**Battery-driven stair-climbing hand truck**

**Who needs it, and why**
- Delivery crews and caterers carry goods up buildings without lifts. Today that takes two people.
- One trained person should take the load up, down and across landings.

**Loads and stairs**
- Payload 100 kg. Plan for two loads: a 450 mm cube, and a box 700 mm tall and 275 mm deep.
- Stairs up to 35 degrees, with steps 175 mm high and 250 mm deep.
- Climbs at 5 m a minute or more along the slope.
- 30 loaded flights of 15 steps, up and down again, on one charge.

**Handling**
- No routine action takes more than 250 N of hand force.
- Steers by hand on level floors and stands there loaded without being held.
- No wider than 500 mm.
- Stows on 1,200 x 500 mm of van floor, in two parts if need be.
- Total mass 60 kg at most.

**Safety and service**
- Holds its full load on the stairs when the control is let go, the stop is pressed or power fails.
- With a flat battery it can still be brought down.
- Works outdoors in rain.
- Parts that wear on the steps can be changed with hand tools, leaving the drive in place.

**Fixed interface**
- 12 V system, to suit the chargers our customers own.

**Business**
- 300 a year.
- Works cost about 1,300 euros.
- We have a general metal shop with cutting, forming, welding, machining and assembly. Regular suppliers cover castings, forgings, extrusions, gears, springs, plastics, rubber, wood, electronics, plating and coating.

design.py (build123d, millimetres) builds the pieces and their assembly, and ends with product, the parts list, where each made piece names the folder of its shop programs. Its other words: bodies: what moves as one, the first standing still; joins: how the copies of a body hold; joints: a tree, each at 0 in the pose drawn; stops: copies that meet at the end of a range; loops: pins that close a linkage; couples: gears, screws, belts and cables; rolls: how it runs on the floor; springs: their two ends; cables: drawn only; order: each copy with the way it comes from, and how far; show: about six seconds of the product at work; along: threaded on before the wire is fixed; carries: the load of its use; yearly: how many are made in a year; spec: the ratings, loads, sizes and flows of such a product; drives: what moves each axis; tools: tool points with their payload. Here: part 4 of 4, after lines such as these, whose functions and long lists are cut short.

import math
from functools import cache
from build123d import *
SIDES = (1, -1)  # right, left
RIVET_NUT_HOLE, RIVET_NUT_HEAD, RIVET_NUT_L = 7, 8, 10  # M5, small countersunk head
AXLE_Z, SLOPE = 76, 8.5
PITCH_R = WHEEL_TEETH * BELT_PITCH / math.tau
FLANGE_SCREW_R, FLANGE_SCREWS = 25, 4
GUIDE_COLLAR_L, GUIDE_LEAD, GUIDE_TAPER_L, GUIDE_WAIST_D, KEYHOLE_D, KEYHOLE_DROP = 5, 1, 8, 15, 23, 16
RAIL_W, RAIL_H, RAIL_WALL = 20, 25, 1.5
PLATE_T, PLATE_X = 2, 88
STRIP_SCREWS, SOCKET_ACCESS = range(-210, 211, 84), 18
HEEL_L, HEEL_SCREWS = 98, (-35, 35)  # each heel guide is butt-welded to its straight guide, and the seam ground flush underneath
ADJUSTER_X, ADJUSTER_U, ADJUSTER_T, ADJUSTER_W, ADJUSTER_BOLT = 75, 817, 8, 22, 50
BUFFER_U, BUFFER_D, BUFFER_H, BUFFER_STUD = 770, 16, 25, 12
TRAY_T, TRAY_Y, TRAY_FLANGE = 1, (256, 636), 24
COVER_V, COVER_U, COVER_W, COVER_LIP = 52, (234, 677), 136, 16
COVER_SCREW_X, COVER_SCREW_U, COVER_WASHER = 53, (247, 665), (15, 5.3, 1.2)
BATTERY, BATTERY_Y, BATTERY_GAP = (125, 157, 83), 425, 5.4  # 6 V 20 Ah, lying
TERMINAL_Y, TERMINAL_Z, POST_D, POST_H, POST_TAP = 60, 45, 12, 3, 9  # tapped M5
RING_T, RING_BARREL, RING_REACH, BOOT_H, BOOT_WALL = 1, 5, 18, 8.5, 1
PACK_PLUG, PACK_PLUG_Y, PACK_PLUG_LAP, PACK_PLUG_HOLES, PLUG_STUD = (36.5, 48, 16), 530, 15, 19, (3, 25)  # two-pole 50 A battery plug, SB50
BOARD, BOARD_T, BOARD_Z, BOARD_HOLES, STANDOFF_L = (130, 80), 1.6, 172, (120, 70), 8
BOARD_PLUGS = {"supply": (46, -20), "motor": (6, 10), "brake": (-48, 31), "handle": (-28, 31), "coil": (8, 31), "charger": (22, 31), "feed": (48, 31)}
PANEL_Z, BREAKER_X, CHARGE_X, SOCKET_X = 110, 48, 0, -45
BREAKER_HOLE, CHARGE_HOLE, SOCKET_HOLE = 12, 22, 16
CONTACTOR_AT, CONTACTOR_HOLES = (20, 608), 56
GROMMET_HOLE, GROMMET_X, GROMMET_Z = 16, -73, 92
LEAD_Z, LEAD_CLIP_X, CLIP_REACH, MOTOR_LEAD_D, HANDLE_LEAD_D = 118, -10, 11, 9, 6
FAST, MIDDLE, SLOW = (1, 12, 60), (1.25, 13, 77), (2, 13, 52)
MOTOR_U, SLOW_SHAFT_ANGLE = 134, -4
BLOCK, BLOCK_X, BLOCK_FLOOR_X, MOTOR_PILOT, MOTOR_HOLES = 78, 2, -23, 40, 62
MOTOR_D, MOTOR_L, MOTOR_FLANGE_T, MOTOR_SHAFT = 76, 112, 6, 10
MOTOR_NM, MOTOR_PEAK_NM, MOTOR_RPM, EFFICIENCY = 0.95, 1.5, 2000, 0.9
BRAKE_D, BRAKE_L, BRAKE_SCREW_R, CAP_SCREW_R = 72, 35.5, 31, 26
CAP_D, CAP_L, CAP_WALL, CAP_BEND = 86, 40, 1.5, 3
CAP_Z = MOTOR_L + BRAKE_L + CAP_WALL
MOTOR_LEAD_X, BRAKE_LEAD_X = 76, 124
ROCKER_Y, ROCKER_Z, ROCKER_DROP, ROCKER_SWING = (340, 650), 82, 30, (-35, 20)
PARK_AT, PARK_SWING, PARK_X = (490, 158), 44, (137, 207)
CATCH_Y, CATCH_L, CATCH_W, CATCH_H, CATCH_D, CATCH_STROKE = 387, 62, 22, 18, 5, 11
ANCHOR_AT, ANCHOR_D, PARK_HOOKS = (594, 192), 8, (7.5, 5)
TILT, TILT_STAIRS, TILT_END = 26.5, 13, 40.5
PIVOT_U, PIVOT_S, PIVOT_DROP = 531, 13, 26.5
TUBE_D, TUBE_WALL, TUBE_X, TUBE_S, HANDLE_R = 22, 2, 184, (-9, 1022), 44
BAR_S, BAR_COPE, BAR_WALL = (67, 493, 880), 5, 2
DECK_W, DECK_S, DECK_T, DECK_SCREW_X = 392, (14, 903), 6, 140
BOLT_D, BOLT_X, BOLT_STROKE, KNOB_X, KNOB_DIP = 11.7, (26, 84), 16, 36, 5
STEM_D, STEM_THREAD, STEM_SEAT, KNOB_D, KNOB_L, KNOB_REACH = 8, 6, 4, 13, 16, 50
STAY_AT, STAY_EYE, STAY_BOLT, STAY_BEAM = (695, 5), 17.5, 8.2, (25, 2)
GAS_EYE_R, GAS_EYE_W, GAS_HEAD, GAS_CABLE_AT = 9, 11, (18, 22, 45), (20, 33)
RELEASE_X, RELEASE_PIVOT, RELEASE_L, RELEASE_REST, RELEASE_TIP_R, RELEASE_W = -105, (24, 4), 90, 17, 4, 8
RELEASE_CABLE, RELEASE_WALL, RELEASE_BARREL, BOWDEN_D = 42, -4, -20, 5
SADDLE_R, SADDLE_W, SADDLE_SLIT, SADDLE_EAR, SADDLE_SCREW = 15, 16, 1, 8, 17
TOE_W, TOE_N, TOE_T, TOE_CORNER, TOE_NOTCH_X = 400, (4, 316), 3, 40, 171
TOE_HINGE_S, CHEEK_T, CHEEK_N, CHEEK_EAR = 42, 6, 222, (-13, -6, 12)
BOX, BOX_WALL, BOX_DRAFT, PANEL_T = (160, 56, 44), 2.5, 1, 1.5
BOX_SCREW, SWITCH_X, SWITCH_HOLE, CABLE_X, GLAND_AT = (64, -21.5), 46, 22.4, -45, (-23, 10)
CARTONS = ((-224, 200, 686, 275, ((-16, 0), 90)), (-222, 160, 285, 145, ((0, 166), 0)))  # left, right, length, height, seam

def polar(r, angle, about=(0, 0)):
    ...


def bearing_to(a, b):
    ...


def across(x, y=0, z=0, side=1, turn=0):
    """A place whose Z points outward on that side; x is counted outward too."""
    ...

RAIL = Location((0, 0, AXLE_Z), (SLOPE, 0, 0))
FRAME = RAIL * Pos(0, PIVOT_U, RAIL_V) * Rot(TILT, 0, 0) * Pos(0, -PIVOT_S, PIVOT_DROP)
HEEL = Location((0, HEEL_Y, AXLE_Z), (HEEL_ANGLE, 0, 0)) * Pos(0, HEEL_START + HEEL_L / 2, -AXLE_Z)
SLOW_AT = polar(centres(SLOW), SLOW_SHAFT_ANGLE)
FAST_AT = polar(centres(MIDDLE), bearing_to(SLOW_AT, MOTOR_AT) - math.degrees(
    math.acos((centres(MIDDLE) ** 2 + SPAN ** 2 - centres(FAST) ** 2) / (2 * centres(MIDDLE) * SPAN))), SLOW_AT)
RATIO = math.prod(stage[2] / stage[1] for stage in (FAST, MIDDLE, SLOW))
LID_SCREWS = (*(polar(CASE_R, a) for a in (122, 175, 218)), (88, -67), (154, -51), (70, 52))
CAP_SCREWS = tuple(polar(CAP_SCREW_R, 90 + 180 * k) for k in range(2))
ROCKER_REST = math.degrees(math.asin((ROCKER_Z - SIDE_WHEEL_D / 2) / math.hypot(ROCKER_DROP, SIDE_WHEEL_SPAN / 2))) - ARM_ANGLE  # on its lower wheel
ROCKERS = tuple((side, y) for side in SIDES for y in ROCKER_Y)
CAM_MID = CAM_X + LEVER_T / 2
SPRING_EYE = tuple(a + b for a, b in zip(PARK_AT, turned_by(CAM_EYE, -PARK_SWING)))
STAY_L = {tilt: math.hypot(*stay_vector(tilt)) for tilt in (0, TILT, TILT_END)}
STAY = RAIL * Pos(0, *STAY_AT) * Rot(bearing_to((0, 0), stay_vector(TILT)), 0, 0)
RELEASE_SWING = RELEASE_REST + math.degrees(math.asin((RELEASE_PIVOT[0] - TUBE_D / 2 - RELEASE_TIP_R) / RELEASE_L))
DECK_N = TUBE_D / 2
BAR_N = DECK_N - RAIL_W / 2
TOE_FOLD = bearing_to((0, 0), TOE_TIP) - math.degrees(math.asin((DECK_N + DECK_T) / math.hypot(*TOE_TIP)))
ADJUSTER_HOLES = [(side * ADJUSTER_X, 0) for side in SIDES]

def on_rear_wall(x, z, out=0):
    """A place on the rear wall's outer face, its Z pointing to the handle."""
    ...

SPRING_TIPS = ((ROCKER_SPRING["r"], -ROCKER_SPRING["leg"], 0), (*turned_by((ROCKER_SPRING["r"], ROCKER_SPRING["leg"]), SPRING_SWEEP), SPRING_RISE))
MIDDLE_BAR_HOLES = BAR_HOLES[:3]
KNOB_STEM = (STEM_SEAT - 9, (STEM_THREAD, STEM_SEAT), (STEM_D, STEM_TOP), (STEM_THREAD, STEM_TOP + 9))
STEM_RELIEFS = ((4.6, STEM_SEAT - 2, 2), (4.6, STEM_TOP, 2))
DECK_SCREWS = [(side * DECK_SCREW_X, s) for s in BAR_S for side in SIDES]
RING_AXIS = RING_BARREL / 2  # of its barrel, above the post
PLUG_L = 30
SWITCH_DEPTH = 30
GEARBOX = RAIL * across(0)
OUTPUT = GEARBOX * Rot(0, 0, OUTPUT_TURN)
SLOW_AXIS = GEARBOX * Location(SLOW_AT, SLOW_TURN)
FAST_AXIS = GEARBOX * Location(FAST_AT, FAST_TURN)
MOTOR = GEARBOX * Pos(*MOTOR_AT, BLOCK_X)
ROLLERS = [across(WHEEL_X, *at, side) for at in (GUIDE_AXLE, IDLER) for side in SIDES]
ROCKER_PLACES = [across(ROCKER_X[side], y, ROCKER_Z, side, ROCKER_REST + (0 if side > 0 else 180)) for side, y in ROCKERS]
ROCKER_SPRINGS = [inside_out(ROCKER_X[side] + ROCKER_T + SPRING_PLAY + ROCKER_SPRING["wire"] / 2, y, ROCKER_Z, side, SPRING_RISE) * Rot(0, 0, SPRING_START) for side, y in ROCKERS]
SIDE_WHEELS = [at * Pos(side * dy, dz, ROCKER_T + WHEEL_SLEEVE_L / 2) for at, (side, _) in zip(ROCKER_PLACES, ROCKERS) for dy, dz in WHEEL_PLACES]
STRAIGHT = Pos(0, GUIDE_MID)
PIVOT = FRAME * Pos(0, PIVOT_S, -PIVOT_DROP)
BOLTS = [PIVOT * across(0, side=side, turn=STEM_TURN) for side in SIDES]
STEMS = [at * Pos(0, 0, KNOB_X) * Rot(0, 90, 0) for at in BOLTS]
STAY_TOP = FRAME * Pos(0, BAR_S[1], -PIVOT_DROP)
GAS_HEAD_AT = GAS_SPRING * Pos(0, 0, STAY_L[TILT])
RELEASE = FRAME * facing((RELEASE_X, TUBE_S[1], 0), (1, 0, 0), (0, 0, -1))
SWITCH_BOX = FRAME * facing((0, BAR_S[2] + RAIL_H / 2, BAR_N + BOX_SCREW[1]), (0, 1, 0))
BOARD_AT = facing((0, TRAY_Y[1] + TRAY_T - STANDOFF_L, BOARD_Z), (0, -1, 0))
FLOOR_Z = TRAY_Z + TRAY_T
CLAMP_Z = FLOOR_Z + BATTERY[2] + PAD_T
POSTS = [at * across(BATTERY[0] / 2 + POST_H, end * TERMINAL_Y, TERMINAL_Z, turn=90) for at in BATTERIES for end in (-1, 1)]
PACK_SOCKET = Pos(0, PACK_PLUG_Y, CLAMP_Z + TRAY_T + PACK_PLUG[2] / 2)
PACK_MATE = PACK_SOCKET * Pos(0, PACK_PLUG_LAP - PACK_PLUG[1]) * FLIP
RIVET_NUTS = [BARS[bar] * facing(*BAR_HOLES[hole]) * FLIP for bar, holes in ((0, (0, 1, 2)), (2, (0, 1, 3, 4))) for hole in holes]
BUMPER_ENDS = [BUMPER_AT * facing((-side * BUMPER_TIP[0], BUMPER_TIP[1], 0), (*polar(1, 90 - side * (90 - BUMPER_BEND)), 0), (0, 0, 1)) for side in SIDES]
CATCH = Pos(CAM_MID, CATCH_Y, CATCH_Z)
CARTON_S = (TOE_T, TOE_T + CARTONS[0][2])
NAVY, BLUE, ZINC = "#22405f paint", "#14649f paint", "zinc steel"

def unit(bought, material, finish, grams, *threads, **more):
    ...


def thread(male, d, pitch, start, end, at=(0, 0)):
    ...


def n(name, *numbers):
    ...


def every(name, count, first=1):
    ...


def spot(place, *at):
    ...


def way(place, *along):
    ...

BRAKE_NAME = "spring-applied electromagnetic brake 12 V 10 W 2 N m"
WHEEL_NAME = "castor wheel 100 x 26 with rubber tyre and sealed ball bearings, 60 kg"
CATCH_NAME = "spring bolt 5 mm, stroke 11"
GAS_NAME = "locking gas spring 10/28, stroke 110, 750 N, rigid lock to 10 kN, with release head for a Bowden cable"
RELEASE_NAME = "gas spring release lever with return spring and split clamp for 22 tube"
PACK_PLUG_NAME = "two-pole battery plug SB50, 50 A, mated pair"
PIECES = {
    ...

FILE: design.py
    "Brake": unit(BRAKE_NAME, "steel", "blackened steel", 560, *(thread(False, 4, 0.7, BRAKE_L, BRAKE_L - 9, at) for at in CAP_SCREWS)),
    "Brake disc": unit(BRAKE_NAME, "steel", "steel", 50),
    "Shaft seal": unit("rotary shaft lip seal 25 x 37 x 6 NBR", "rubber NBR", "black rubber", 6),
    "Wheel key": unit("parallel key DIN 6885 A 6 x 6 x 28", "steel", "steel", 8),
    "Output key": unit("parallel key DIN 6885 A 8 x 7 x 32", "steel", "steel", 13),
    "Slow key": unit("parallel key DIN 6885 A 6 x 6 x 10", "steel", "steel", 3),
    "Fast key": unit("parallel key DIN 6885 A 4 x 4 x 10", "steel", "steel", 1),
    "Side wheel": unit(WHEEL_NAME, "PA6", "#6e716b plastic", 160),
    "Wheel sleeve": unit(WHEEL_NAME, "steel", ZINC, 25),
    "Catch": unit(CATCH_NAME, "steel", ZINC, 60),
    "Catch bolt": unit(CATCH_NAME, "steel", ZINC, 16),
    "Gas spring": unit(GAS_NAME, "steel", "black paint", 480),
    "Gas spring rod": unit(GAS_NAME, "steel", "chrome", 170),
    "Lever bracket": unit(RELEASE_NAME, "aluminium", "black paint", 30,
                          *({"male": False, "d": 4, "pitch": 0.7, "from": [SADDLE_SLIT / 2, side * SADDLE_SCREW, 0], "to": [SADDLE_SLIT / 2 + SADDLE_EAR, side * SADDLE_SCREW, 0]} for side in SIDES)),
    "Lever blade": unit(RELEASE_NAME, "aluminium", "aluminium", 25),
    "Lever cap": unit("clamp cap of the release lever", "aluminium", "black paint", 12),
    "Lock clip": unit("R-clip 1.6 for a pin of 8", "spring steel", ZINC, 1, flexible=True),
    "Rocker pin": unit("slotted spring pin ISO 8752 6 x 20", "spring steel", ZINC, 3),
    "Blanking plug": unit("snap-in blanking plug 16", "TPE", "#8a8d96 plastic", 1),
    "Cover washer": unit("large washer ISO 7093, 5.3 x 15 x 1.2", "steel", ZINC, 1.5),
    "Foam strip": unit("self-adhesive closed-cell EPDM foam strip, cut to length", "foam", "black rubber", 14),
    "Knob": unit("cylindrical knob 13 x 16 with brass bush M6", "PA6", "#d02a2a plastic", 2, thread(False, STEM_THREAD, 1, 0, 11)),
    "Frame plug": unit("ribbed tube plug 22", "TPE", "black plastic", 3),
    "Rail plug": unit("ribbed tube plug 25 x 20", "TPE", "black plastic", 3),
    **{name: unit("blind rivet nut M5, small countersunk head", "steel", ZINC, 1.5, thread(False, 5, 0.8, 0, -RIVET_NUT_L), set=True) for name in ("Rivet nut", "Middle rivet nut", "Rail nut")},
    "Buffer": unit("rubber buffer 16 x 25 with stud M5 x 12", "rubber", "black rubber", 10, thread(True, 5, 0.8, 0, -BUFFER_STUD)),
    "Battery": unit("sealed lead acid battery 6 V 20 Ah, 157 x 83 x 125", "ABS", "dark grey plastic", 3100,
                    *({"male": False, "d": 5, "pitch": 0.8, "from": [BATTERY[0] / 2 + POST_H, end * TERMINAL_Y, TERMINAL_Z],
                       "to": [BATTERY[0] / 2 + POST_H - POST_TAP, end * TERMINAL_Y, TERMINAL_Z]} for end in SIDES)),
    "Ring terminal": unit("crimp ring terminal M5 for 4 mm2", "copper", "tin", 2),
    "Terminal boot": unit("battery terminal boot 12", "rubber", "black rubber", 2),
    **{name: unit(PACK_PLUG_NAME, "PC", "grey plastic", 32) for name in ("Battery socket", "Battery plug")},
    "Contactor": unit("main contactor 12 V 70 A", "PA6", "black plastic", 70),
    "Breaker": unit("thermal circuit breaker 25 A, panel mount", "PA6", "black plastic", 30, thread(True, BREAKER_HOLE, 1, 0, 8)),
    "Breaker nut": unit("panel nut M12 x 1", "brass", "chrome", 3, thread(False, BREAKER_HOLE, 1, 0, 3)),
    "Charging socket": unit("charging socket, 3 pole, 12 V 5 A, with break contact, M22", "PA6", "black plastic", 15, thread(True, CHARGE_HOLE, 1, -1, -10)),
    "Handle socket": unit("keyed circular socket GX16, 5 pole, 5 A", "zinc", "chrome", 10, thread(True, SOCKET_HOLE, 1, -1, -10)),
    "Socket nut": unit("panel nut M16 x 1", "brass", "chrome", 4, thread(False, SOCKET_HOLE, 1, 0, 3)),
    "Handle plug": unit("keyed circular plug GX16, 5 pole, 5 A", "zinc", "chrome", 14),
    "Grommet": unit("rubber grommet 16", "rubber", "black rubber", 1),
    "Lead clip": unit("P-clip 9", "PA6", "black plastic", 1),
    "Cable clip": unit("snap-in cable clip 6", "PA6", "black plastic", 1),
    "Key switch": unit("key switch 22 mm, 12 V 5 A", "PA6", "black plastic", 45, thread(True, 22, 1, -1, -10)),
    "Stop button": unit("emergency stop button 22 mm, break contact, pull to reset, 12 V 5 A", "PA6", "#d02a2a plastic", 45, thread(True, 22, 1, -1, -10)),
    "Direction switch": unit("hold-to-run direction switch 22 mm, spring centred, 12 V 5 A", "PA6", "black plastic", 40, thread(True, 22, 1, -1, -10)),
    "Switch nut": unit("panel nut M22 x 1", "PA6", "black plastic", 2, thread(False, 22, 1, 0, 3)),
    "Gland nut": unit("gland lock nut M12 x 1.5", "PA6", "black plastic", 1, thread(False, 12, 1.5, 0, 3)),
    "Large carton": unit("carton 424 x 686 x 275", "card", "#e2c48e paint", 900, prop=True),
    "Small carton": unit("carton 382 x 285 x 145", "card", "#e2c48e paint", 350, prop=True),
}
PIECES["Knob stem"]["threads"] = [thread(True, STEM_THREAD, 1, KNOB_STEM[0], STEM_RELIEFS[0][1]), thread(True, STEM_THREAD, 1, KNOB_STEM[-1][1], sum(STEM_RELIEFS[1][1:]))]
PIECES["Release bolt"]["threads"] = [{"male": False, "d": STEM_THREAD, "pitch": 1, "from": [STEM_SEAT, 0, KNOB_X], "to": [-BOLT_D / 2, 0, KNOB_X]}]
PIECES["Adjuster bar"]["threads"] = [thread(False, 8, 1.25, 0, ADJUSTER_T, at) for at in ADJUSTER_HOLES]

RIGHT, LEFT, ABOVE, BELOW, FRONT, REAR = [1, 0, 0], [-1, 0, 0], [0, 0, 1], [0, 0, -1], [0, -1, 0], [0, 1, 0]
OUT, IN = {1: RIGHT, -1: LEFT}, {1: LEFT, -1: RIGHT}
RAIL_UP, RAIL_DOWN, RAIL_ON = way(RAIL, 0, 0, 1), way(RAIL, 0, 0, -1), way(RAIL, 0, 1, 0)
DECK_UP, DECK_DOWN, TO_HANDLE, TO_TOE = way(FRAME, 0, 0, 1), way(FRAME, 0, 0, -1), way(FRAME, 0, 1, 0), way(FRAME, 0, -1, 0)
PAIR = tuple(enumerate(SIDES, 1))  # copy number and side
FOUR = tuple(enumerate(SIDES * 2, 1))  # the rollers
FOUR_ROCKERS = tuple(enumerate(ROCKERS, 1))
THREE_BARS, MIDDLE_NUTS = ["Cross bar-1", "Middle cross bar-1", "Cross bar-2"], every("Middle rivet nut", len(MIDDLE_BAR_HOLES))


def flange_screws(k):
    return every("Flange screw", FLANGE_SCREWS, FLANGE_SCREWS * (k - 1) + 1)


def bearing(name, k):
    return [f"{name} bearing inner-{k}", f"{name} bearing outer-{k}"]


BODIES = {
    "chassis": ["Rail-1"],
    "drive shaft": ["Drive shaft-1", "Output gear-1", "Gear spacer-1", "Output key-1", *every("Wheel key", 2), *every("Output bearing inner", 2), *every("Drive wheel", 2),
                    *n("Wheel flange", 1, 2, 7, 8), *(s for k in (1, 2, 7, 8) for s in flange_screws(k)), *every("Wheel collar", 2), *every("Wheel washer", 2), *every("End screw", 2)],
    **{f"{name.lower()} shaft": [f"{name} pinion shaft-1", f"{name} gear-1", f"{name} key-1", *every(f"{name} bearing inner", 2)] for name in ("Slow", "Fast")},
    "rotor": ["Motor rotor-1", "Brake disc-1"],
    **{f"roller {k}": [f"Roller-{k}", f"Wheel flange-{k + 2}", *flange_screws(k + 2), *every("Roller bearing outer", 2, 2 * k - 1)] for k, _ in FOUR},
    **{f"rocker {k}": [*(f"{name}-{k}" for name in ("Rocker plate", "Rocker hub", "Rocker bush", "Rocker pin", "Wheel strap")),
                       *every("Wheel sleeve", 2, 2 * k - 1), *every("Wheel screw", 2, 2 * k - 1), *every("Wheel nut", 2, 2 * k - 1)] for k, _ in FOUR_ROCKERS},
    **{f"side wheel {k}": [f"Side wheel-{k}"] for k in range(1, 9)},
    "pedal": ["Pedal shaft-1", "Pedal clip-1", "Pedal cam-1", "Pedal lever-1", "Pedal stop-1", "Brake shoe-1"],
    "catch": ["Catch bolt-1"],
    "load frame": ["Handle loop-1", *THREE_BARS, *every("Edge bar", 2), *every("Pivot lug", 2), "Pivot tube-1", *every("Frame lug", 2), *every("Hinge boss", 2),
                   "Bolt spring-1", *every("Frame plug", 2), "Load deck-1", *every("Deck screw", 6), *every("Hinge sleeve", 2), *every("Boss screw", 2), "Stay bolt-1", "Stay nut-1",
                   "Switch box-1", "Switch panel-1", *every("Box screw", 2), "Key switch-1", "Stop button-1", "Direction switch-1", *every("Switch nut", 3), "Cable gland-1",
                   "Gland nut-1", *every("Cable clip", 2), *every("Clip screw", 2), *every("Rivet nut", len(RIVET_NUTS)), *MIDDLE_NUTS, "Lever bracket-1", "Lever cap-1", *every("Lever screw", 2)],
    **{f"release bolt {k}": [f"Release bolt-{k}", f"Knob stem-{k}", f"Knob-{k}"] for k, _ in PAIR},
    "toe plate": ["Toe plate-1", *every("Toe cheek", 2), "Strap loop-1"],
    "stay cylinder": ["Gas spring-1"],
    "stay rod": ["Gas spring rod-1"],
    "release lever": ["Lever blade-1"],
    "large carton": ["Large carton-1"],
    "small carton": ["Small carton-1"],
}


def joined(kind, one, *others):
    return [[other, one, kind] for other in others]


PLATES, GUIDE_OF, STUB_OF = ({1: f"Right {name}-1", -1: f"Left {name}-1"} for name in ("plate", "guide", "stub"))
JOINS = [
    # Screws in tapped metal, and the knobs' stems, go in with thread locker, and the motor's flange lies on sealant; neither is listed here
    # MIG fillet welds, stitched on sheet
    *(j for k, side in PAIR for j in joined("weld", PLATES[side], f"Rail-{k}", *every("Cross tube", 3), "Stay beam-1", GUIDE_OF[side], f"Heel guide-{k}", "Adjuster bar-1", "Tray-1",
                                            STUB_OF[side], "Rocker axle-1") + joined("weld", f"Stub gusset-{k}", PLATES[side], GUIDE_OF[side], STUB_OF[side])),
    *(j for k, side in PAIR for j in joined("weld", GUIDE_OF[side], f"Heel guide-{k}")),
    *joined("weld", "Bumper-1", *every("Rail", 2), *every("Bumper cap", 2)), *joined("weld", "Rail-1", "Gear bracket-1"), *joined("weld", "Stay beam-1", *every("Stay lug", 2)),
    *joined("weld", "Right guide-1", "Guard tab-1", "Tapped boss-1"), *joined("weld", "Right plate-1", "Spring anchor-1", "Beam stub-1"),
    *joined("weld", "Beam top-1", "Beam web-1", *every("Pedal post", 2)), *joined("weld", "Pedal lever-1", "Pedal shaft-1", "Pedal stop-1", "Brake shoe-1"),
    *joined("weld", "Beam web-1", *every("Rocker stop", 2), "Shoe stop-1"), *joined("weld", "Outer plate-1", *every("Rocker stop", 2, 3)),
    *(j for k, _ in FOUR_ROCKERS for j in joined("weld", f"Rocker plate-{k}", f"Rocker hub-{k}") + joined("press", f"Rocker hub-{k}", f"Rocker bush-{k}")
      + joined("press", f"Rocker plate-{k}", f"Rocker pin-{k}")),
    *joined("weld", "Handle loop-1", *THREE_BARS, *every("Edge bar", 2), *every("Hinge boss", 2)), *joined("weld", "Cross bar-1", *every("Pivot lug", 2)),
    *joined("weld", "Pivot tube-1", *every("Pivot lug", 2)), *joined("weld", "Middle cross bar-1", *every("Frame lug", 2)),
    *joined("weld", "Toe plate-1", *every("Toe cheek", 2), "Strap loop-1"), *joined("weld", "Lock pin-1", "Lock flag-1"),
    *joined("press", "Tray-1", *every("Clinch nut", 9), *every("Standoff", 4)), *joined("snap", "Tray-1", "Grommet-1"),
    *(j for k, _ in PAIR for j in joined("press", f"Rail-{k}", f"Pivot bush-{k}")), *joined("press", "Handle loop-1", *every("Frame plug", 2)),
    *joined("press", "Gear case-1", *every("Dowel", 2), "Shaft seal-1"), *joined("press", "Gear cover-1", "Shaft seal-2"),
    *(j for name, shaft in (("Output", "Drive shaft-1"), ("Slow", "Slow pinion shaft-1"), ("Fast", "Fast pinion shaft-1"))
      for j in joined("press", shaft, *every(f"{name} bearing inner", 2))),
    *joined("press", "Drive shaft-1", "Output gear-1"), *joined("press", "Slow pinion shaft-1", "Slow gear-1"), *joined("press", "Fast pinion shaft-1", "Fast gear-1"),
    *(j for k, _ in FOUR for j in joined("press", f"Roller-{k}", *every("Roller bearing outer", 2, 2 * k - 1))),
    *(j for k, _ in PAIR for j in joined("press", f"Rail-{k}", f"Rail plug-{k}") + joined("stake", f"Rail-{k}", f"Rail nut-{k}") + joined("glue", f"Rail-{k}", f"Foam strip-{k}")),
    *joined("stake", "Cross bar-1", *every("Rivet nut", 3)), *joined("stake", "Middle cross bar-1", *MIDDLE_NUTS), *joined("stake", "Cross bar-2", *every("Rivet nut", 4, 4)),
    *joined("snap", "Pedal shaft-1", "Pedal clip-1"), *joined("snap", "Lock pin-1", "Lock clip-1"), *joined("snap", "Brake cap-1", "Blanking plug-1"),
    *joined("press", "Battery clamp-1", *every("Plug stud", 2)), *(j for k, _ in PAIR for j in joined("press", f"Battery-{k}", *every("Terminal boot", 2, 2 * k - 1))),
    *joined("clamp", "Handle loop-1", "Lever bracket-1"),
    *joined("press", "Handle socket-1", "Handle plug-1"),  # the plug is held by its screw ring
]


def hinge(name, on, moves, place, **more):
    return {"name": name, "type": "hinge", "on": on, "moves": moves, "at": spot(place), "axis": RIGHT, **more}


def slide(name, on, moves, place, axis, travel, **more):
    return {"name": name, "type": "slide", "on": on, "moves": moves, "at": spot(place), "axis": axis, "range": travel, **more}


FOLDED, CLIMBING, RAISED = (tilt - TILT for tilt in (0, TILT_STAIRS, TILT_END))
ROCKER_RANGE = [end - ROCKER_REST for end in ROCKER_SWING]
JOINTS = [
    hinge("drive", "chassis", "drive shaft", GEARBOX), hinge("slow shaft", "chassis", "slow shaft", SLOW_AXIS),
    hinge("fast shaft", "chassis", "fast shaft", FAST_AXIS), hinge("rotor", "chassis", "rotor", MOTOR),
    *(hinge(f"roller {k}", "chassis", f"roller {k}", ROLLERS[k - 1]) for k, _ in FOUR),
    *(hinge(f"rocker {k}", "chassis", f"rocker {k}", ROCKER_PLACES[k - 1], range=ROCKER_RANGE, holds_by="load",
            **({"after": {"pedal": PARK_SWING}} if k == 2 else {})) for k, _ in FOUR_ROCKERS),
    *(hinge(f"side wheel {k}", f"rocker {(k + 1) // 2}", f"side wheel {k}", at) for k, at in enumerate(SIDE_WHEELS, 1)),
    hinge("pedal", "chassis", "pedal", across(CAM_MID, *PARK_AT), range=[0, PARK_SWING]),
    slide("catch", "chassis", "catch", CATCH, REAR, [0, CATCH_STROKE], after={"pedal": PARK_SWING}, holds_by=["Catch-1", "Catch bolt-1"]),
    hinge("tilt", "chassis", "load frame", PIVOT, range=[FOLDED, RAISED], after={"release lever": RELEASE_SWING}, holds_by=["Gas spring-1", "Gas spring rod-1"]),
    *(slide(f"release bolt {k}", "load frame", f"release bolt {k}", STEMS[k - 1], IN[side], [0, BOLT_STROKE]) for k, side in PAIR),
    hinge("toe plate", "load frame", "toe plate", FRAME * Pos(0, TOE_HINGE_S, 0), range=[-TOE_FOLD, 0]),
    hinge("stay swing", "chassis", "stay cylinder", STAY),
    slide("stay length", "stay cylinder", "stay rod", STAY_TOP, way(STAY, 0, 1, 0), [STAY_L[0] - STAY_L[TILT], STAY_L[TILT_END] - STAY_L[TILT]]),
    hinge("release lever", "load frame", "release lever", RELEASE * Pos(RELEASE_PIVOT[0], 0, RELEASE_PIVOT[1]), axis=TO_TOE, range=[0, RELEASE_SWING],
          holds_by=["Lever bracket-1", "Lever blade-1"]),
    *(slide(name, "load frame", name, FRAME * Pos(0, s, DECK_N + DECK_T), DECK_UP, [0, TOE_N[1]], loose=True) for name, s in zip(("large carton", "small carton"), CARTON_S)),
]


def stop(joint, at, *between):
    return {"joint": joint, "at": at, "between": list(between)}


STOPS = [
    *(stop(f"rocker {k}", end, f"Rocker plate-{k}", f"Rocker stop-{k}") for k, _ in FOUR_ROCKERS for end in ROCKER_RANGE),
    stop("pedal", 0, "Brake shoe-1", "Side wheel-3"), stop("pedal", PARK_SWING, "Pedal stop-1", "Beam top-1"),
    stop("catch", 0, "Catch bolt-1", "Catch-1"), stop("catch", CATCH_STROKE, "Catch bolt-1", "Catch-1"),
    stop("tilt", FOLDED, "Load deck-1", "Buffer-1"), stop("tilt", RAISED, "Gas spring rod-1", "Gas spring-1"),
    *(stop(f"release bolt {k}", at, f"Knob stem-{k}", "Pivot tube-1") for k, _ in PAIR for at in (0, BOLT_STROKE)),
    stop("toe plate", 0, "Toe plate-1", "Handle loop-1"), stop("toe plate", -TOE_FOLD, "Toe plate-1", "Load deck-1"),
    stop("release lever", 0, "Lever blade-1", "Lever bracket-1"), stop("release lever", RELEASE_SWING, "Lever blade-1", "Handle loop-1"),
]
COUPLES = [
    {"follows": "slow shaft", "drive": "drive", "ratio": -SLOW[2] / SLOW[1], "between": ["Slow pinion shaft-1", "Output gear-1"]},
    {"follows": "fast shaft", "drive": "slow shaft", "ratio": -MIDDLE[2] / MIDDLE[1], "between": ["Fast pinion shaft-1", "Slow gear-1"]},
    {"follows": "rotor", "drive": "fast shaft", "ratio": -FAST[2] / FAST[1], "between": ["Motor rotor-1", "Fast gear-1"]},
    *({"follows": f"roller {k}", "drive": "drive", "between": [f"Roller-{k}", f"Drive wheel-{2 - k % 2}"], "belt": f"Track-{2 - k % 2}"} for k, _ in FOUR),
]


def put(copies, coming=None, travel=None, **more):
    return {"put": [copies] if isinstance(copies, str) else list(copies), **({"from": coming, "travel": travel} if coming else {}), **more}


def group(name, *steps):
    return {"group": name, "steps": list(steps)}


CHASSIS_STEPS = [
    group("tray", put("Tray-1"), put(every("Clinch nut", 4), RAIL_DOWN, 8), put(every("Clinch nut", 4, 5), BELOW, 8), put("Clinch nut-9", REAR, 8), put(every("Standoff", 4), REAR, 14)),
    group("left side", put("Left plate-1"), put(["Left guide-1", "Left stub-1"], LEFT, 20), put("Heel guide-2", LEFT, 60), put("Stub gusset-2", FRONT, 20)),
    group("right side", put("Right plate-1"), put(["Right guide-1", "Right stub-1"], RIGHT, 20), put("Heel guide-1", RIGHT, 60), put("Stub gusset-1", FRONT, 20),
          put("Guard tab-1", FRONT, 20), put("Tapped boss-1", RIGHT, 20), put(["Spring anchor-1", "Beam stub-1"], RIGHT, 20)),
    group("bumper", put("Bumper-1"), *(put(f"Bumper cap-{k}", way(at, 0, 0, 1), 10) for k, at in enumerate(BUMPER_ENDS, 1))),
    put("@left side"), put([*every("Cross tube", 3), "Stay beam-1", "Adjuster bar-1"], RIGHT, 20), put("@right side", RIGHT, 20), put("Rocker axle-1", RIGHT, 250),
    put(every("Stay lug", 2), RAIL_UP, 40), put("@tray", RAIL_UP, 200),
    put(every("Rail", 2), RAIL_UP, 30), put("Gear bracket-1", RAIL_DOWN, 30), put("@bumper", way(RAIL, 0, -1, 0), 30), put(every("Rail plug", 2), RAIL_ON, 15),
    *(put(f"Pivot bush-{k}", IN[side], 25) for k, side in PAIR), put(every("Rail nut", 2), RAIL_UP, 15), put(every("Buffer", 2), RAIL_UP, 15),
    put("Grommet-1", FRONT, 10), put("Lead clip-1", FRONT, 15), put("Short screw-7", FRONT, 60),
    *(step for strip, at, count, first in (("Wear strip", STRAIGHT, 2 * len(STRIP_SCREWS), 1), ("Heel strip", HEEL, 2 * len(HEEL_SCREWS), 2 * len(STRIP_SCREWS) + 1))
      for step in (put(every(strip, 2), BELOW, 20), put(every("Strip screw", count, first), way(at, 0, 0, -1), 40), put(every("Strip nut", count, first), way(at, 0, 0, 1), 25))),
]

GEARBOX_STEPS = [
    group("output shaft", put("Drive shaft-1"), put("Output key-1", way(OUTPUT, 1, 0, 0), 10), put("Output gear-1", RIGHT, 200), put("Gear spacer-1", RIGHT, 170),
          put(bearing("Output", 1), RIGHT, 100), put(bearing("Output", 2), LEFT, 80)),
    *(group(f"{name.lower()} shaft", put(f"{name} pinion shaft-1"), put(f"{name} key-1", way(axis, 1, 0, 0), 10), put(f"{name} gear-1", side, 30),
            put(bearing(name, 1), RIGHT, 15), put(bearing(name, 2), LEFT, 15))
      for name, axis, side in (("Fast", FAST_AXIS, RIGHT), ("Slow", SLOW_AXIS, LEFT))),
    group("gear train", put("@slow shaft"), put("@output shaft", way(GEARBOX, *polar(1, bearing_to(SLOW_AT, (0, 0)))), 40),
          put("@fast shaft", way(GEARBOX, *polar(1, bearing_to(SLOW_AT, FAST_AT))), 40)),
    group("gearbox", put("Gear case-1"), put(every("Dowel", 2), LEFT, 15), put("@gear train", LEFT, 220),
          put("Gasket-1", LEFT, 80), put("Gear cover-1", LEFT, 80), put(every("Gear cover screw", len(LID_SCREWS)), LEFT, 25),
          put("Shaft seal-1", RIGHT, 80), put("Shaft seal-2", LEFT, 60)),
    put("@gearbox", RAIL_DOWN, 160), put(every("Mounting screw", 2), LEFT, 40), put(every("Bracket bolt", 3), RIGHT, 20),
    put(["Motor-1", "Motor rotor-1"], RIGHT, 190), put(every("Motor screw", 4), RIGHT, 20),
    put(["Brake-1", "Brake disc-1"], RIGHT, 40), put(every("Brake screw", 3), RIGHT, 40), put("Brake cap-1", RIGHT, 50), put(every("Cap screw", 2), RIGHT, 15),
    put("Blanking plug-1", RIGHT, 10),
]
TRACK_STEPS = [
    *(put(f"Wheel collar-{k}", OUT[side], 40) for k, side in PAIR), put(every("Wheel key", 2), way(OUTPUT, 1, 0, 0), 10),
    *(step for k, side in PAIR for step in (
        group(f"drive wheel {k}", put(f"Drive wheel-{k}"), put(f"Wheel flange-{k + 6}", IN[side], 15), put(flange_screws(k + 6), IN[side], 15)),
        put(f"@drive wheel {k}", OUT[side], 50), put(f"Wheel washer-{k}", OUT[side], 15), put(f"End screw-{k}", OUT[side], 25))),
    put("Guide axle-1", path=[[0, 0, -KEYHOLE_DROP], [270, 0, 0]]), put("Idler axle-1", RAIL_ON, 50),
    *(step for k, side in FOUR for step in (
        group(f"roller {k}", put(f"Roller-{k}"), put(bearing("Roller", 2 * k - 1), IN[side], 30), put(f"Axle spacer-{2 * k}", OUT[side], 40), put(bearing("Roller", 2 * k), OUT[side], 25)),
        put(f"Axle spacer-{2 * k - 1}", OUT[side], 90), put(f"@roller {k}", OUT[side], 90))),
    *(step for k, side in FOUR for step in (put(f"Idler washer-{k}", OUT[side], 15), put(f"End screw-{k + 2}", OUT[side], 25))),
    *(put(f"Track-{k}", OUT[side], 90) for k, side in PAIR),
    *(step for k, side in enumerate(SIDES * 3, 1) for step in (put(f"Wheel flange-{k}", OUT[side], 45), put(flange_screws(k), OUT[side], 25))),
    *(group(f"adjuster {k}", put(f"Adjuster bolt-{k}"), put(f"Adjuster nut-{k}", RAIL_ON, ADJUSTER_BOLT)) for k, _ in PAIR),
    *(put(f"@adjuster {k}", path=[way(RAIL, 0, -35, 0), way(RAIL, 0, 0, -150)]) for k, _ in PAIR),
    put("Motor guard-1", RIGHT, 30), put("Short screw-8", FRONT, 10), put("Boss screw-3", RIGHT, 25),
]
WHEEL_STEPS = [
    group("side beam", put("Beam web-1"), put("Beam top-1", ABOVE, 20), put(every("Pedal post", 2), ABOVE, 20), put([*n("Rocker stop", 1, 2), "Shoe stop-1"], RIGHT, 10),
          put(["Catch-1", "Catch bolt-1"], ABOVE, 25), put(every("Catch screw", 2), ABOVE, 25), put(every("Catch nut", 2), BELOW, 40)),
    group("outer plate", put("Outer plate-1"), put(n("Rocker stop", 3, 4), LEFT, 10)),
    put("@side beam", RIGHT, 60), put("Beam screw-1", RIGHT, 20), put("@outer plate", LEFT, 20),
    *(step for k, (side, _) in FOUR_ROCKERS for step in (
        group(f"rocker {k}", put(f"Rocker plate-{k}"), put(f"Rocker hub-{k}", OUT[side], 15), put(f"Rocker bush-{k}", IN[side], 30),
              put(f"Rocker pin-{k}", OUT[side], 10), put(f"Rocker spring-{k}", OUT[side], 20), put(every("Wheel screw", 2, 2 * k - 1), IN[side], 55),
              *(put([f"Side wheel-{w}", f"Wheel sleeve-{w}"], OUT[side], 50) for w in (2 * k - 1, 2 * k)), put(f"Wheel strap-{k}", OUT[side], 15),
              put(every("Wheel nut", 2, 2 * k - 1), OUT[side], 15)),
        put(f"@rocker {k}", OUT[side], 30), put(f"Rocker sleeve-{k}", OUT[side], 45), put(f"Rocker screw-{k}", OUT[side], 50))),
    group("pedal", put("Pedal shaft-1"), put("Pedal lever-1", RIGHT, 35), put(["Brake shoe-1", "Pedal stop-1"], RIGHT, 15)),
    put("Pedal cam-1", ABOVE, 60), put("@pedal", RIGHT, 80), put("Pedal clip-1", ABOVE, 20), put("Pedal spring-1", RIGHT, 40),
]
ELECTRIC_STEPS = [
    put("Contactor-1", ABOVE, 200), put(n("Short screw", 5, 6), ABOVE, 200),
    put("Breaker-1", path=[[0, -25, 0], [0, 0, 180]]), put("Breaker nut-1", REAR, 20), put("Charging socket-1", REAR, 28), put("Switch nut-4", FRONT, 28), put("Handle socket-1", REAR, 20), put("Socket nut-1", FRONT, 40),
    put("Controller board-1", path=[[0, -20, 0], [0, 0, 160]]), put(every("Board screw", 4), FRONT, 40),
    # The batteries are wired on the bench, and their link is long enough to lower one after the other
    *(group(f"battery {k}", put(f"Battery-{k}"), *(put(every(name, 2, 2 * k - 1), RIGHT, 15) for name in ("Ring terminal", "Terminal screw", "Terminal boot"))) for k, _ in PAIR),
    *(put(f"@battery {k}", path=[[-4, 0, 0], [0, 0, 200]]) for k in (2, 1)),
    group("battery clamp", put("Battery clamp-1"), put(every("Plug stud", 2), BELOW, 30), put(["Battery socket-1", "Battery plug-1"], ABOVE, 30), put(every("Plug nut", 2), ABOVE, 15)),
    put("Battery pad-1", ABOVE, 120), put("@battery clamp", ABOVE, 130), put(every("Clamp screw", 2), ABOVE, 100),
    *(put(f"Foam strip-{k}", IN[side], 30) for k, side in PAIR),
    put("Deck cover-1", RAIL_UP, 60), put(["Cable clip-3", *every("Cover washer", 3)], RAIL_UP, 15), put(every("Short screw", 4), RAIL_UP, 12),
]
FRAME_STEPS = [
    group("pivot", put("Pivot tube-1"), *(put(f"Pivot lug-{k}", OUT[side], 15) for k, side in PAIR)),
    group("switch panel", put("Switch panel-1"), put(["Key switch-1", "Stop button-1", "Direction switch-1"], TO_HANDLE, 35), put(every("Switch nut", 3), TO_TOE, 35)),
    group("switch box", put("Switch box-1"), put("Cable gland-1", TO_TOE, 15), put("Gland nut-1", TO_HANDLE, 50), put("@switch panel", TO_HANDLE, 35)),
    group("toe plate", put("Toe plate-1"), *(put(f"Toe cheek-{k}", OUT[side], 15) for k, side in PAIR), put("Strap loop-1", TO_TOE, 15)),
    group("load frame", put("Handle loop-1"), put(THREE_BARS, TO_TOE, TUBE_S[1]), *(put([f"Edge bar-{k}", f"Hinge boss-{k}"], OUT[side], 35) for k, side in PAIR),
          put("@pivot", way(FRAME, 0, -1, -1), 30), put(every("Frame lug", 2), DECK_DOWN, 20), put(every("Frame plug", 2), TO_TOE, 20),
          put([*n("Rivet nut", 1, 2, 4, 5), *MIDDLE_NUTS[:2]], DECK_UP, 15), put(["Rivet nut-3", MIDDLE_NUTS[2]], DECK_DOWN, 15), put(n("Rivet nut", 6, 7), TO_HANDLE, 15),
          put("Bolt spring-1", RIGHT, 100), put(every("Cable clip", 2), DECK_DOWN, 15), put(every("Clip screw", 2), DECK_DOWN, 16),
          put("@switch box", TO_HANDLE, 20), put(every("Box screw", 2), TO_HANDLE, 60),
          put("Load deck-1", DECK_UP, 20), put(every("Deck screw", len(DECK_SCREWS)), DECK_UP, 20),
          put("@toe plate", DECK_UP, 50), *(step for k, side in PAIR for step in (put(f"Hinge sleeve-{k}", OUT[side], 10), put(f"Boss screw-{k}", OUT[side], 25))),
          put(["Lever bracket-1", "Lever blade-1"], DECK_DOWN, 20), put("Lever cap-1", DECK_UP, 20), put(every("Lever screw", 2), DECK_UP, 20),
          put(["Gas spring-1", "Gas spring rod-1"], DECK_DOWN, 30), put("Stay bolt-1", RIGHT, 40), put("Stay nut-1", LEFT, 20)),
    put("Handle plug-1", REAR, 15),
    put("@load frame", RAIL_UP, 100), *(put(f"Release bolt-{k}", OUT[side], 200) for k, side in PAIR),
    put(every("Knob stem", 2), way(STEMS[0], 0, 0, 1), 20), put(every("Knob", 2), way(STEMS[0], 0, 0, 1), 20),
    group("lock pin", put("Lock pin-1"), put("Lock flag-1", RIGHT, 10)), put("@lock pin", path=[[35, 0, 0], way(RAIL, 0, 85, 0), way(RAIL, 0, 0, -180)]), put("Lock clip-1", RAIL_ON, 25),
    put("Large carton-1", DECK_UP, TOE_N[1]), put("Small carton-1", DECK_UP, TOE_N[1]),
]


def lead(d, finish, *points):
    """points: (place, heading) on the chassis, or (body, place, heading)."""
    return {"d": d, "finish": finish, "through": [[p[0] if len(p) > 2 else "chassis", list(p[-2]), list(Vector(p[-1]).normalized())] for p in points]}


def pole(k):
    """The mouth of a ring terminal's barrel, counted from the front."""
    return spot(POSTS[k], RING_REACH, 0, RING_AXIS - 0.2)


def on_pack_plug(half, side):
    return spot(half, side * PACK_PLUG[0] / 4, PACK_PLUG[1] / 2, 0)


def on_board(plug, rise=0, out=0):
    return spot(BOARD_AT, BOARD_PLUGS[plug][0], BOARD_PLUGS[plug][1] + rise, BOARD_T + out)


def on_contactor(x, y, z):
    return [CONTACTOR_AT[0] + x, CONTACTOR_AT[1] + y, FLOOR_Z + z]


def behind_wall(x, depth, rise=0):
    return spot(on_rear_wall(x, PANEL_Z + rise, -depth))


def on_frame(x, s, n_, heading):
    return "load frame", spot(FRAME, x, s, n_), way(FRAME, *heading)


def in_box(x, y, z, heading):
    return "load frame", spot(SWITCH_BOX, x, y, z), way(SWITCH_BOX, *heading)


def on_deck(x, u, v, heading):
    return spot(RAIL, x, u, v), way(RAIL, *heading)


RED, BLACK, GREY = "#c0281e plastic", "black plastic", "#55575a rubber"
WIRE_X, WIRE_Z, CLIP_OFF = (BATTERY[0] / 2 + PLATE_X) / 2 + 4, CLAMP_Z + 12, HANDLE_LEAD_D / 2 + 1
LEAD_Y = TRAY_Y[0] - TRAY_T - MOTOR_LEAD_D / 2 - 1
CABLE_N = BAR_N - RAIL_W / 2 - CLIP_OFF
SWITCH_BACK = BOX[2] + PANEL_T - SWITCH_DEPTH
CABLES = [
    lead(4, RED, (pole(1), ABOVE), ((pole(1)[0], BATTERY_Y, WIRE_Z + 30), REAR), (pole(2), BELOW)),
    lead(4, RED, (pole(3), ABOVE), ((56, pole(3)[1] - 24, WIRE_Z), (-0.5, -1, 0)), ((46, BATTERY_Y + 44, WIRE_Z), FRONT), ((27, BATTERY_Y + 24, WIRE_Z), LEFT), (on_pack_plug(PACK_MATE, 1), REAR)),
    lead(4, BLACK, (pole(0), ABOVE), ((56, pole(0)[1] + 24, WIRE_Z), (-0.6, 1, 0)), (on_pack_plug(PACK_MATE, -1), REAR)),
    lead(4, RED, (on_pack_plug(PACK_SOCKET, 1), REAR), ((52, TRAY_Y[1] - 48, WIRE_Z - 6), (1, 0.4, -0.2)), ((WIRE_X, TRAY_Y[1] - 30, PANEL_Z + 10), (0, 1, -1)),
         ((BREAKER_X + 15, TRAY_Y[1] - 16, PANEL_Z), LEFT)),
    lead(4, RED, ((BREAKER_X - 15, TRAY_Y[1] - 24, PANEL_Z), LEFT), (on_contactor(-10, -10, 35), BELOW)),
    lead(4, RED, (on_contactor(10, -10, 35), ABOVE), (on_board("supply", -12, 30), (0.2, 0.3, 1)), (on_board("supply", -3.6), REAR)),
    lead(4, BLACK, (on_pack_plug(PACK_SOCKET, -1), REAR), (on_board("supply", 6, 30), (0.5, 1, 0)), (on_board("supply", 3.6), REAR)),
    lead(MOTOR_LEAD_D, GREY, (spot(MOTOR, MOTOR_D / 2 + 6, 0, MOTOR_LEAD_X - BLOCK_X), RAIL_ON), ((MOTOR_LEAD_X - 45, LEAD_Y, LEAD_Z), LEFT),
         ((LEAD_CLIP_X - 6, LEAD_Y, LEAD_Z), LEFT), ((GROMMET_X + 24, TRAY_Y[0] - 30, GROMMET_Z + 16), (-1, 0, -0.7)),
         ((GROMMET_X, TRAY_Y[0] - 5, GROMMET_Z + 2), REAR), ((GROMMET_X, TRAY_Y[1] - 130, GROMMET_Z + 2), REAR), ((GROMMET_X + 8, TRAY_Y[1] - 90, BOARD_Z - 24), (0.6, 1, 1)),
         (on_board("motor"), REAR)),
    lead(3, BLACK, (spot(MOTOR, BRAKE_D / 2 + 1.5, 0, BRAKE_LEAD_X - BLOCK_X), LEFT), (spot(MOTOR, MOTOR_D / 2 + 1.75, 0, CAP_Z - CAP_L - 4), LEFT), on_deck(MOTOR_LEAD_X, MOTOR_U + 54, -16, (-1, 0.5, 0)),
         on_deck(0, MOTOR_U + 66, -16, LEFT),
         ((GROMMET_X + 16, TRAY_Y[0] - 28, GROMMET_Z - 4.5), LEFT), ((GROMMET_X, TRAY_Y[0] - 5, GROMMET_Z - 4.5), REAR), ((GROMMET_X - 8, TRAY_Y[1] - 130, GROMMET_Z - 4.5), REAR),
         ((GROMMET_X - 8, TRAY_Y[1] - 80, BOARD_Z), (0.1, 1, 1)), (on_board("brake"), REAR)),
    lead(5, BLACK, (behind_wall(SOCKET_X, 16), FRONT), (behind_wall(SOCKET_X + 12, 36, 26), ABOVE), (on_board("handle", 0, 26), (0, 1, 1)), (on_board("handle"), REAR)),
    lead(5, BLACK, (behind_wall(CHARGE_X, 24), FRONT), (behind_wall(CHARGE_X, 42, 24), ABOVE), (on_board("charger", 0, 26), (0, 1, 1)), (on_board("charger"), REAR)),
    lead(3, BLACK, (on_contactor(0, -4, 30), ABOVE), (on_board("coil", 0, 26), (0, 0.3, 1)), (on_board("coil"), REAR)),
    lead(2, RED, (behind_wall(BREAKER_X + 8, 30 + TRAY_T), FRONT), (behind_wall(BREAKER_X + 18, 42, 20), ABOVE), (on_board("feed", -8, 26), (-0.3, 0.3, 1)), (on_board("feed"), REAR)),
    lead(HANDLE_LEAD_D, BLACK, (behind_wall(SOCKET_X, -PLUG_L), REAR), on_deck(SOCKET_X, STAY_AT[0] + 26, -36, ABOVE), on_deck(SOCKET_X, STAY_AT[0] + 22, 30, (0, -0.6, 1)),
         on_deck(CLIP_REACH - COVER_SCREW_X, COVER_SCREW_U[1], COVER_V + CLIP_OFF, FRONT),
         on_deck(CABLE_X + 50, PIVOT_U + 52, COVER_V + 8, FRONT), on_frame(CABLE_X + 25, PIVOT_S + 20, CABLE_N - 8, LEFT), on_frame(CABLE_X, BAR_S[0] - 5, CABLE_N, REAR),
         on_frame(CABLE_X, BAR_S[1] + 5, CABLE_N, REAR), in_box(*GLAND_AT, -30, ABOVE), in_box(*GLAND_AT, 10, ABOVE)),
    *(lead(2, RED, in_box(x + 5, -5, SWITCH_BACK, BELOW), in_box(x + SWITCH_X / 2, -5, SWITCH_BACK - 9, RIGHT), in_box(x + SWITCH_X - 5, -5, SWITCH_BACK, ABOVE)) for x in (-SWITCH_X, 0)),
    *(lead(2, BLACK, in_box(*GLAND_AT, 10, ABOVE), in_box((x + GLAND_AT[0]) / 2, 20, SWITCH_BACK + 4, (x - GLAND_AT[0], 0, 0)), in_box(x, 11, SWITCH_BACK + rise, FRONT))
      for x, rise in ((-SWITCH_X, 4), (0, 4), (SWITCH_X, 4), (SWITCH_X, 9))),
    # The gas spring's Bowden cable
    lead(BOWDEN_D, BLACK, ("load frame", spot(RELEASE, RELEASE_CABLE, 0, RELEASE_BARREL), LEFT), on_frame(20 - TUBE_X, TUBE_S[1] - 60, -30, FRONT),
         on_frame(20 - TUBE_X, BAR_S[1] + 140, -20, FRONT), ("stay rod", spot(GAS_HEAD_AT, -GAS_CABLE_AT[0], 0, -GAS_CABLE_AT[1]), RIGHT)),
]

PAYLOAD_KG = 100
PAYLOAD_N, LEAN = 9.81 * PAYLOAD_KG, math.radians(SLOPE + TILT)
LOAD_S, LOAD_N = CARTON_S[1] / 2, CARTONS[0][3] / 2
LOAD_AT = spot(FRAME, 0, LOAD_S, DECK_N + DECK_T + LOAD_N)
DRIVE_SPEED = 6 * MOTOR_RPM / RATIO
RUN = 2 * math.pi * PITCH_R

product = {
    "name": "Tracked stair climbing hand truck",
    "yearly": 300,
    "pieces": PIECES,
    "bodies": BODIES,
    "joins": JOINS,
    "joints": JOINTS,
    "stops": STOPS,
    "loops": [{"between": ["stay rod", "load frame"], "at": spot(STAY_TOP), "axis": RIGHT}],
    "couples": COUPLES,
    "springs": [{"copy": "Pedal spring-1", "from": ["chassis", [CAM_MID, *ANCHOR_AT]], "to": ["pedal", [CAM_MID, *SPRING_EYE]]},
                {"copy": "Bolt spring-1", "from": ["release bolt 1", spot(BOLTS[0], 0, 0, BOLT_X[0])], "to": ["release bolt 2", spot(BOLTS[1], 0, 0, BOLT_X[0])]},
                *({"copy": f"Rocker spring-{k}", "from": ["chassis", spot(at, *SPRING_TIPS[1])], "to": [f"rocker {k}", spot(at, *SPRING_TIPS[0])]} for k, at in enumerate(ROCKER_SPRINGS, 1))],
    "rolls": {"along": REAR, "wheels": [[f"side wheel {k}", f"Side wheel-{k}"] for k in range(1, 9, 2)]},
    "drives": [{"joint": "drive", "by": ["Motor-1", "Motor rotor-1"], "rated": round(MOTOR_NM * RATIO * EFFICIENCY), "peak": round(MOTOR_PEAK_NM * RATIO * EFFICIENCY),
                "speed": round(DRIVE_SPEED), "brake": True}],
    "tools": [{"on": "Load deck-1", "at": LOAD_AT, "payload_kg": PAYLOAD_KG}],
    "carries": [{"on": ["Toe plate-1", "Load deck-1"], "newtons": round(PAYLOAD_N)}],
    # Supply: two 6 V 20 Ah batteries in series, 12 V, 20 A climbing, through the battery plug, the 25 A breaker and the contactor to the board (4 mm2).
    # Control rail: 12 V, 3 A, from the breaker through the board's 5 A fuse and the charging socket's break contact to the handle (0.5 mm2).
    # Key switch and stop button lie in series there; they feed the contactor's coil, the board's controller and the direction switch, which it reads.
    # Motor: the board's transistor bridge, held to 35 A by a shunt, by the grey lead (2 x 2.5 mm2). No encoder, sensor or fan.
    # Brake, 1 A: its plus comes from the direction switch and its minus from the controller, which closes it only once motor current flows.
    "cables": CABLES,
    "order": [*CHASSIS_STEPS, *GEARBOX_STEPS, *TRACK_STEPS, *WHEEL_STEPS, *ELECTRIC_STEPS, *FRAME_STEPS],
    "show": [{"move": {"pedal": PARK_SWING}, "seconds": 0.4}, {"move": {"catch": CATCH_STROKE, "release lever": RELEASE_SWING}, "seconds": 0.3},
             {"move": {"tilt": CLIMBING}, "seconds": 0.9}, {"move": {"release lever": 0}, "seconds": 0.2},
             {"move": {"drive": -360, "roll": RUN}, "seconds": 360 / DRIVE_SPEED, "steady": True},
             {"move": {"release lever": RELEASE_SWING}, "seconds": 0.2}, {"move": {"tilt": RAISED}, "seconds": 1.4}, {"move": {"release lever": 0}, "seconds": 0.2}],
    "spec": {"grams": 45000, "volts": 12,
             "loads": [{"on": "Load deck-1", "newtons": round(PAYLOAD_N * math.cos(LEAN)), "way": DECK_DOWN, "at": spot(FRAME, 0, LOAD_S - LOAD_N * math.tan(LEAN), DECK_N + DECK_T)}]},
}
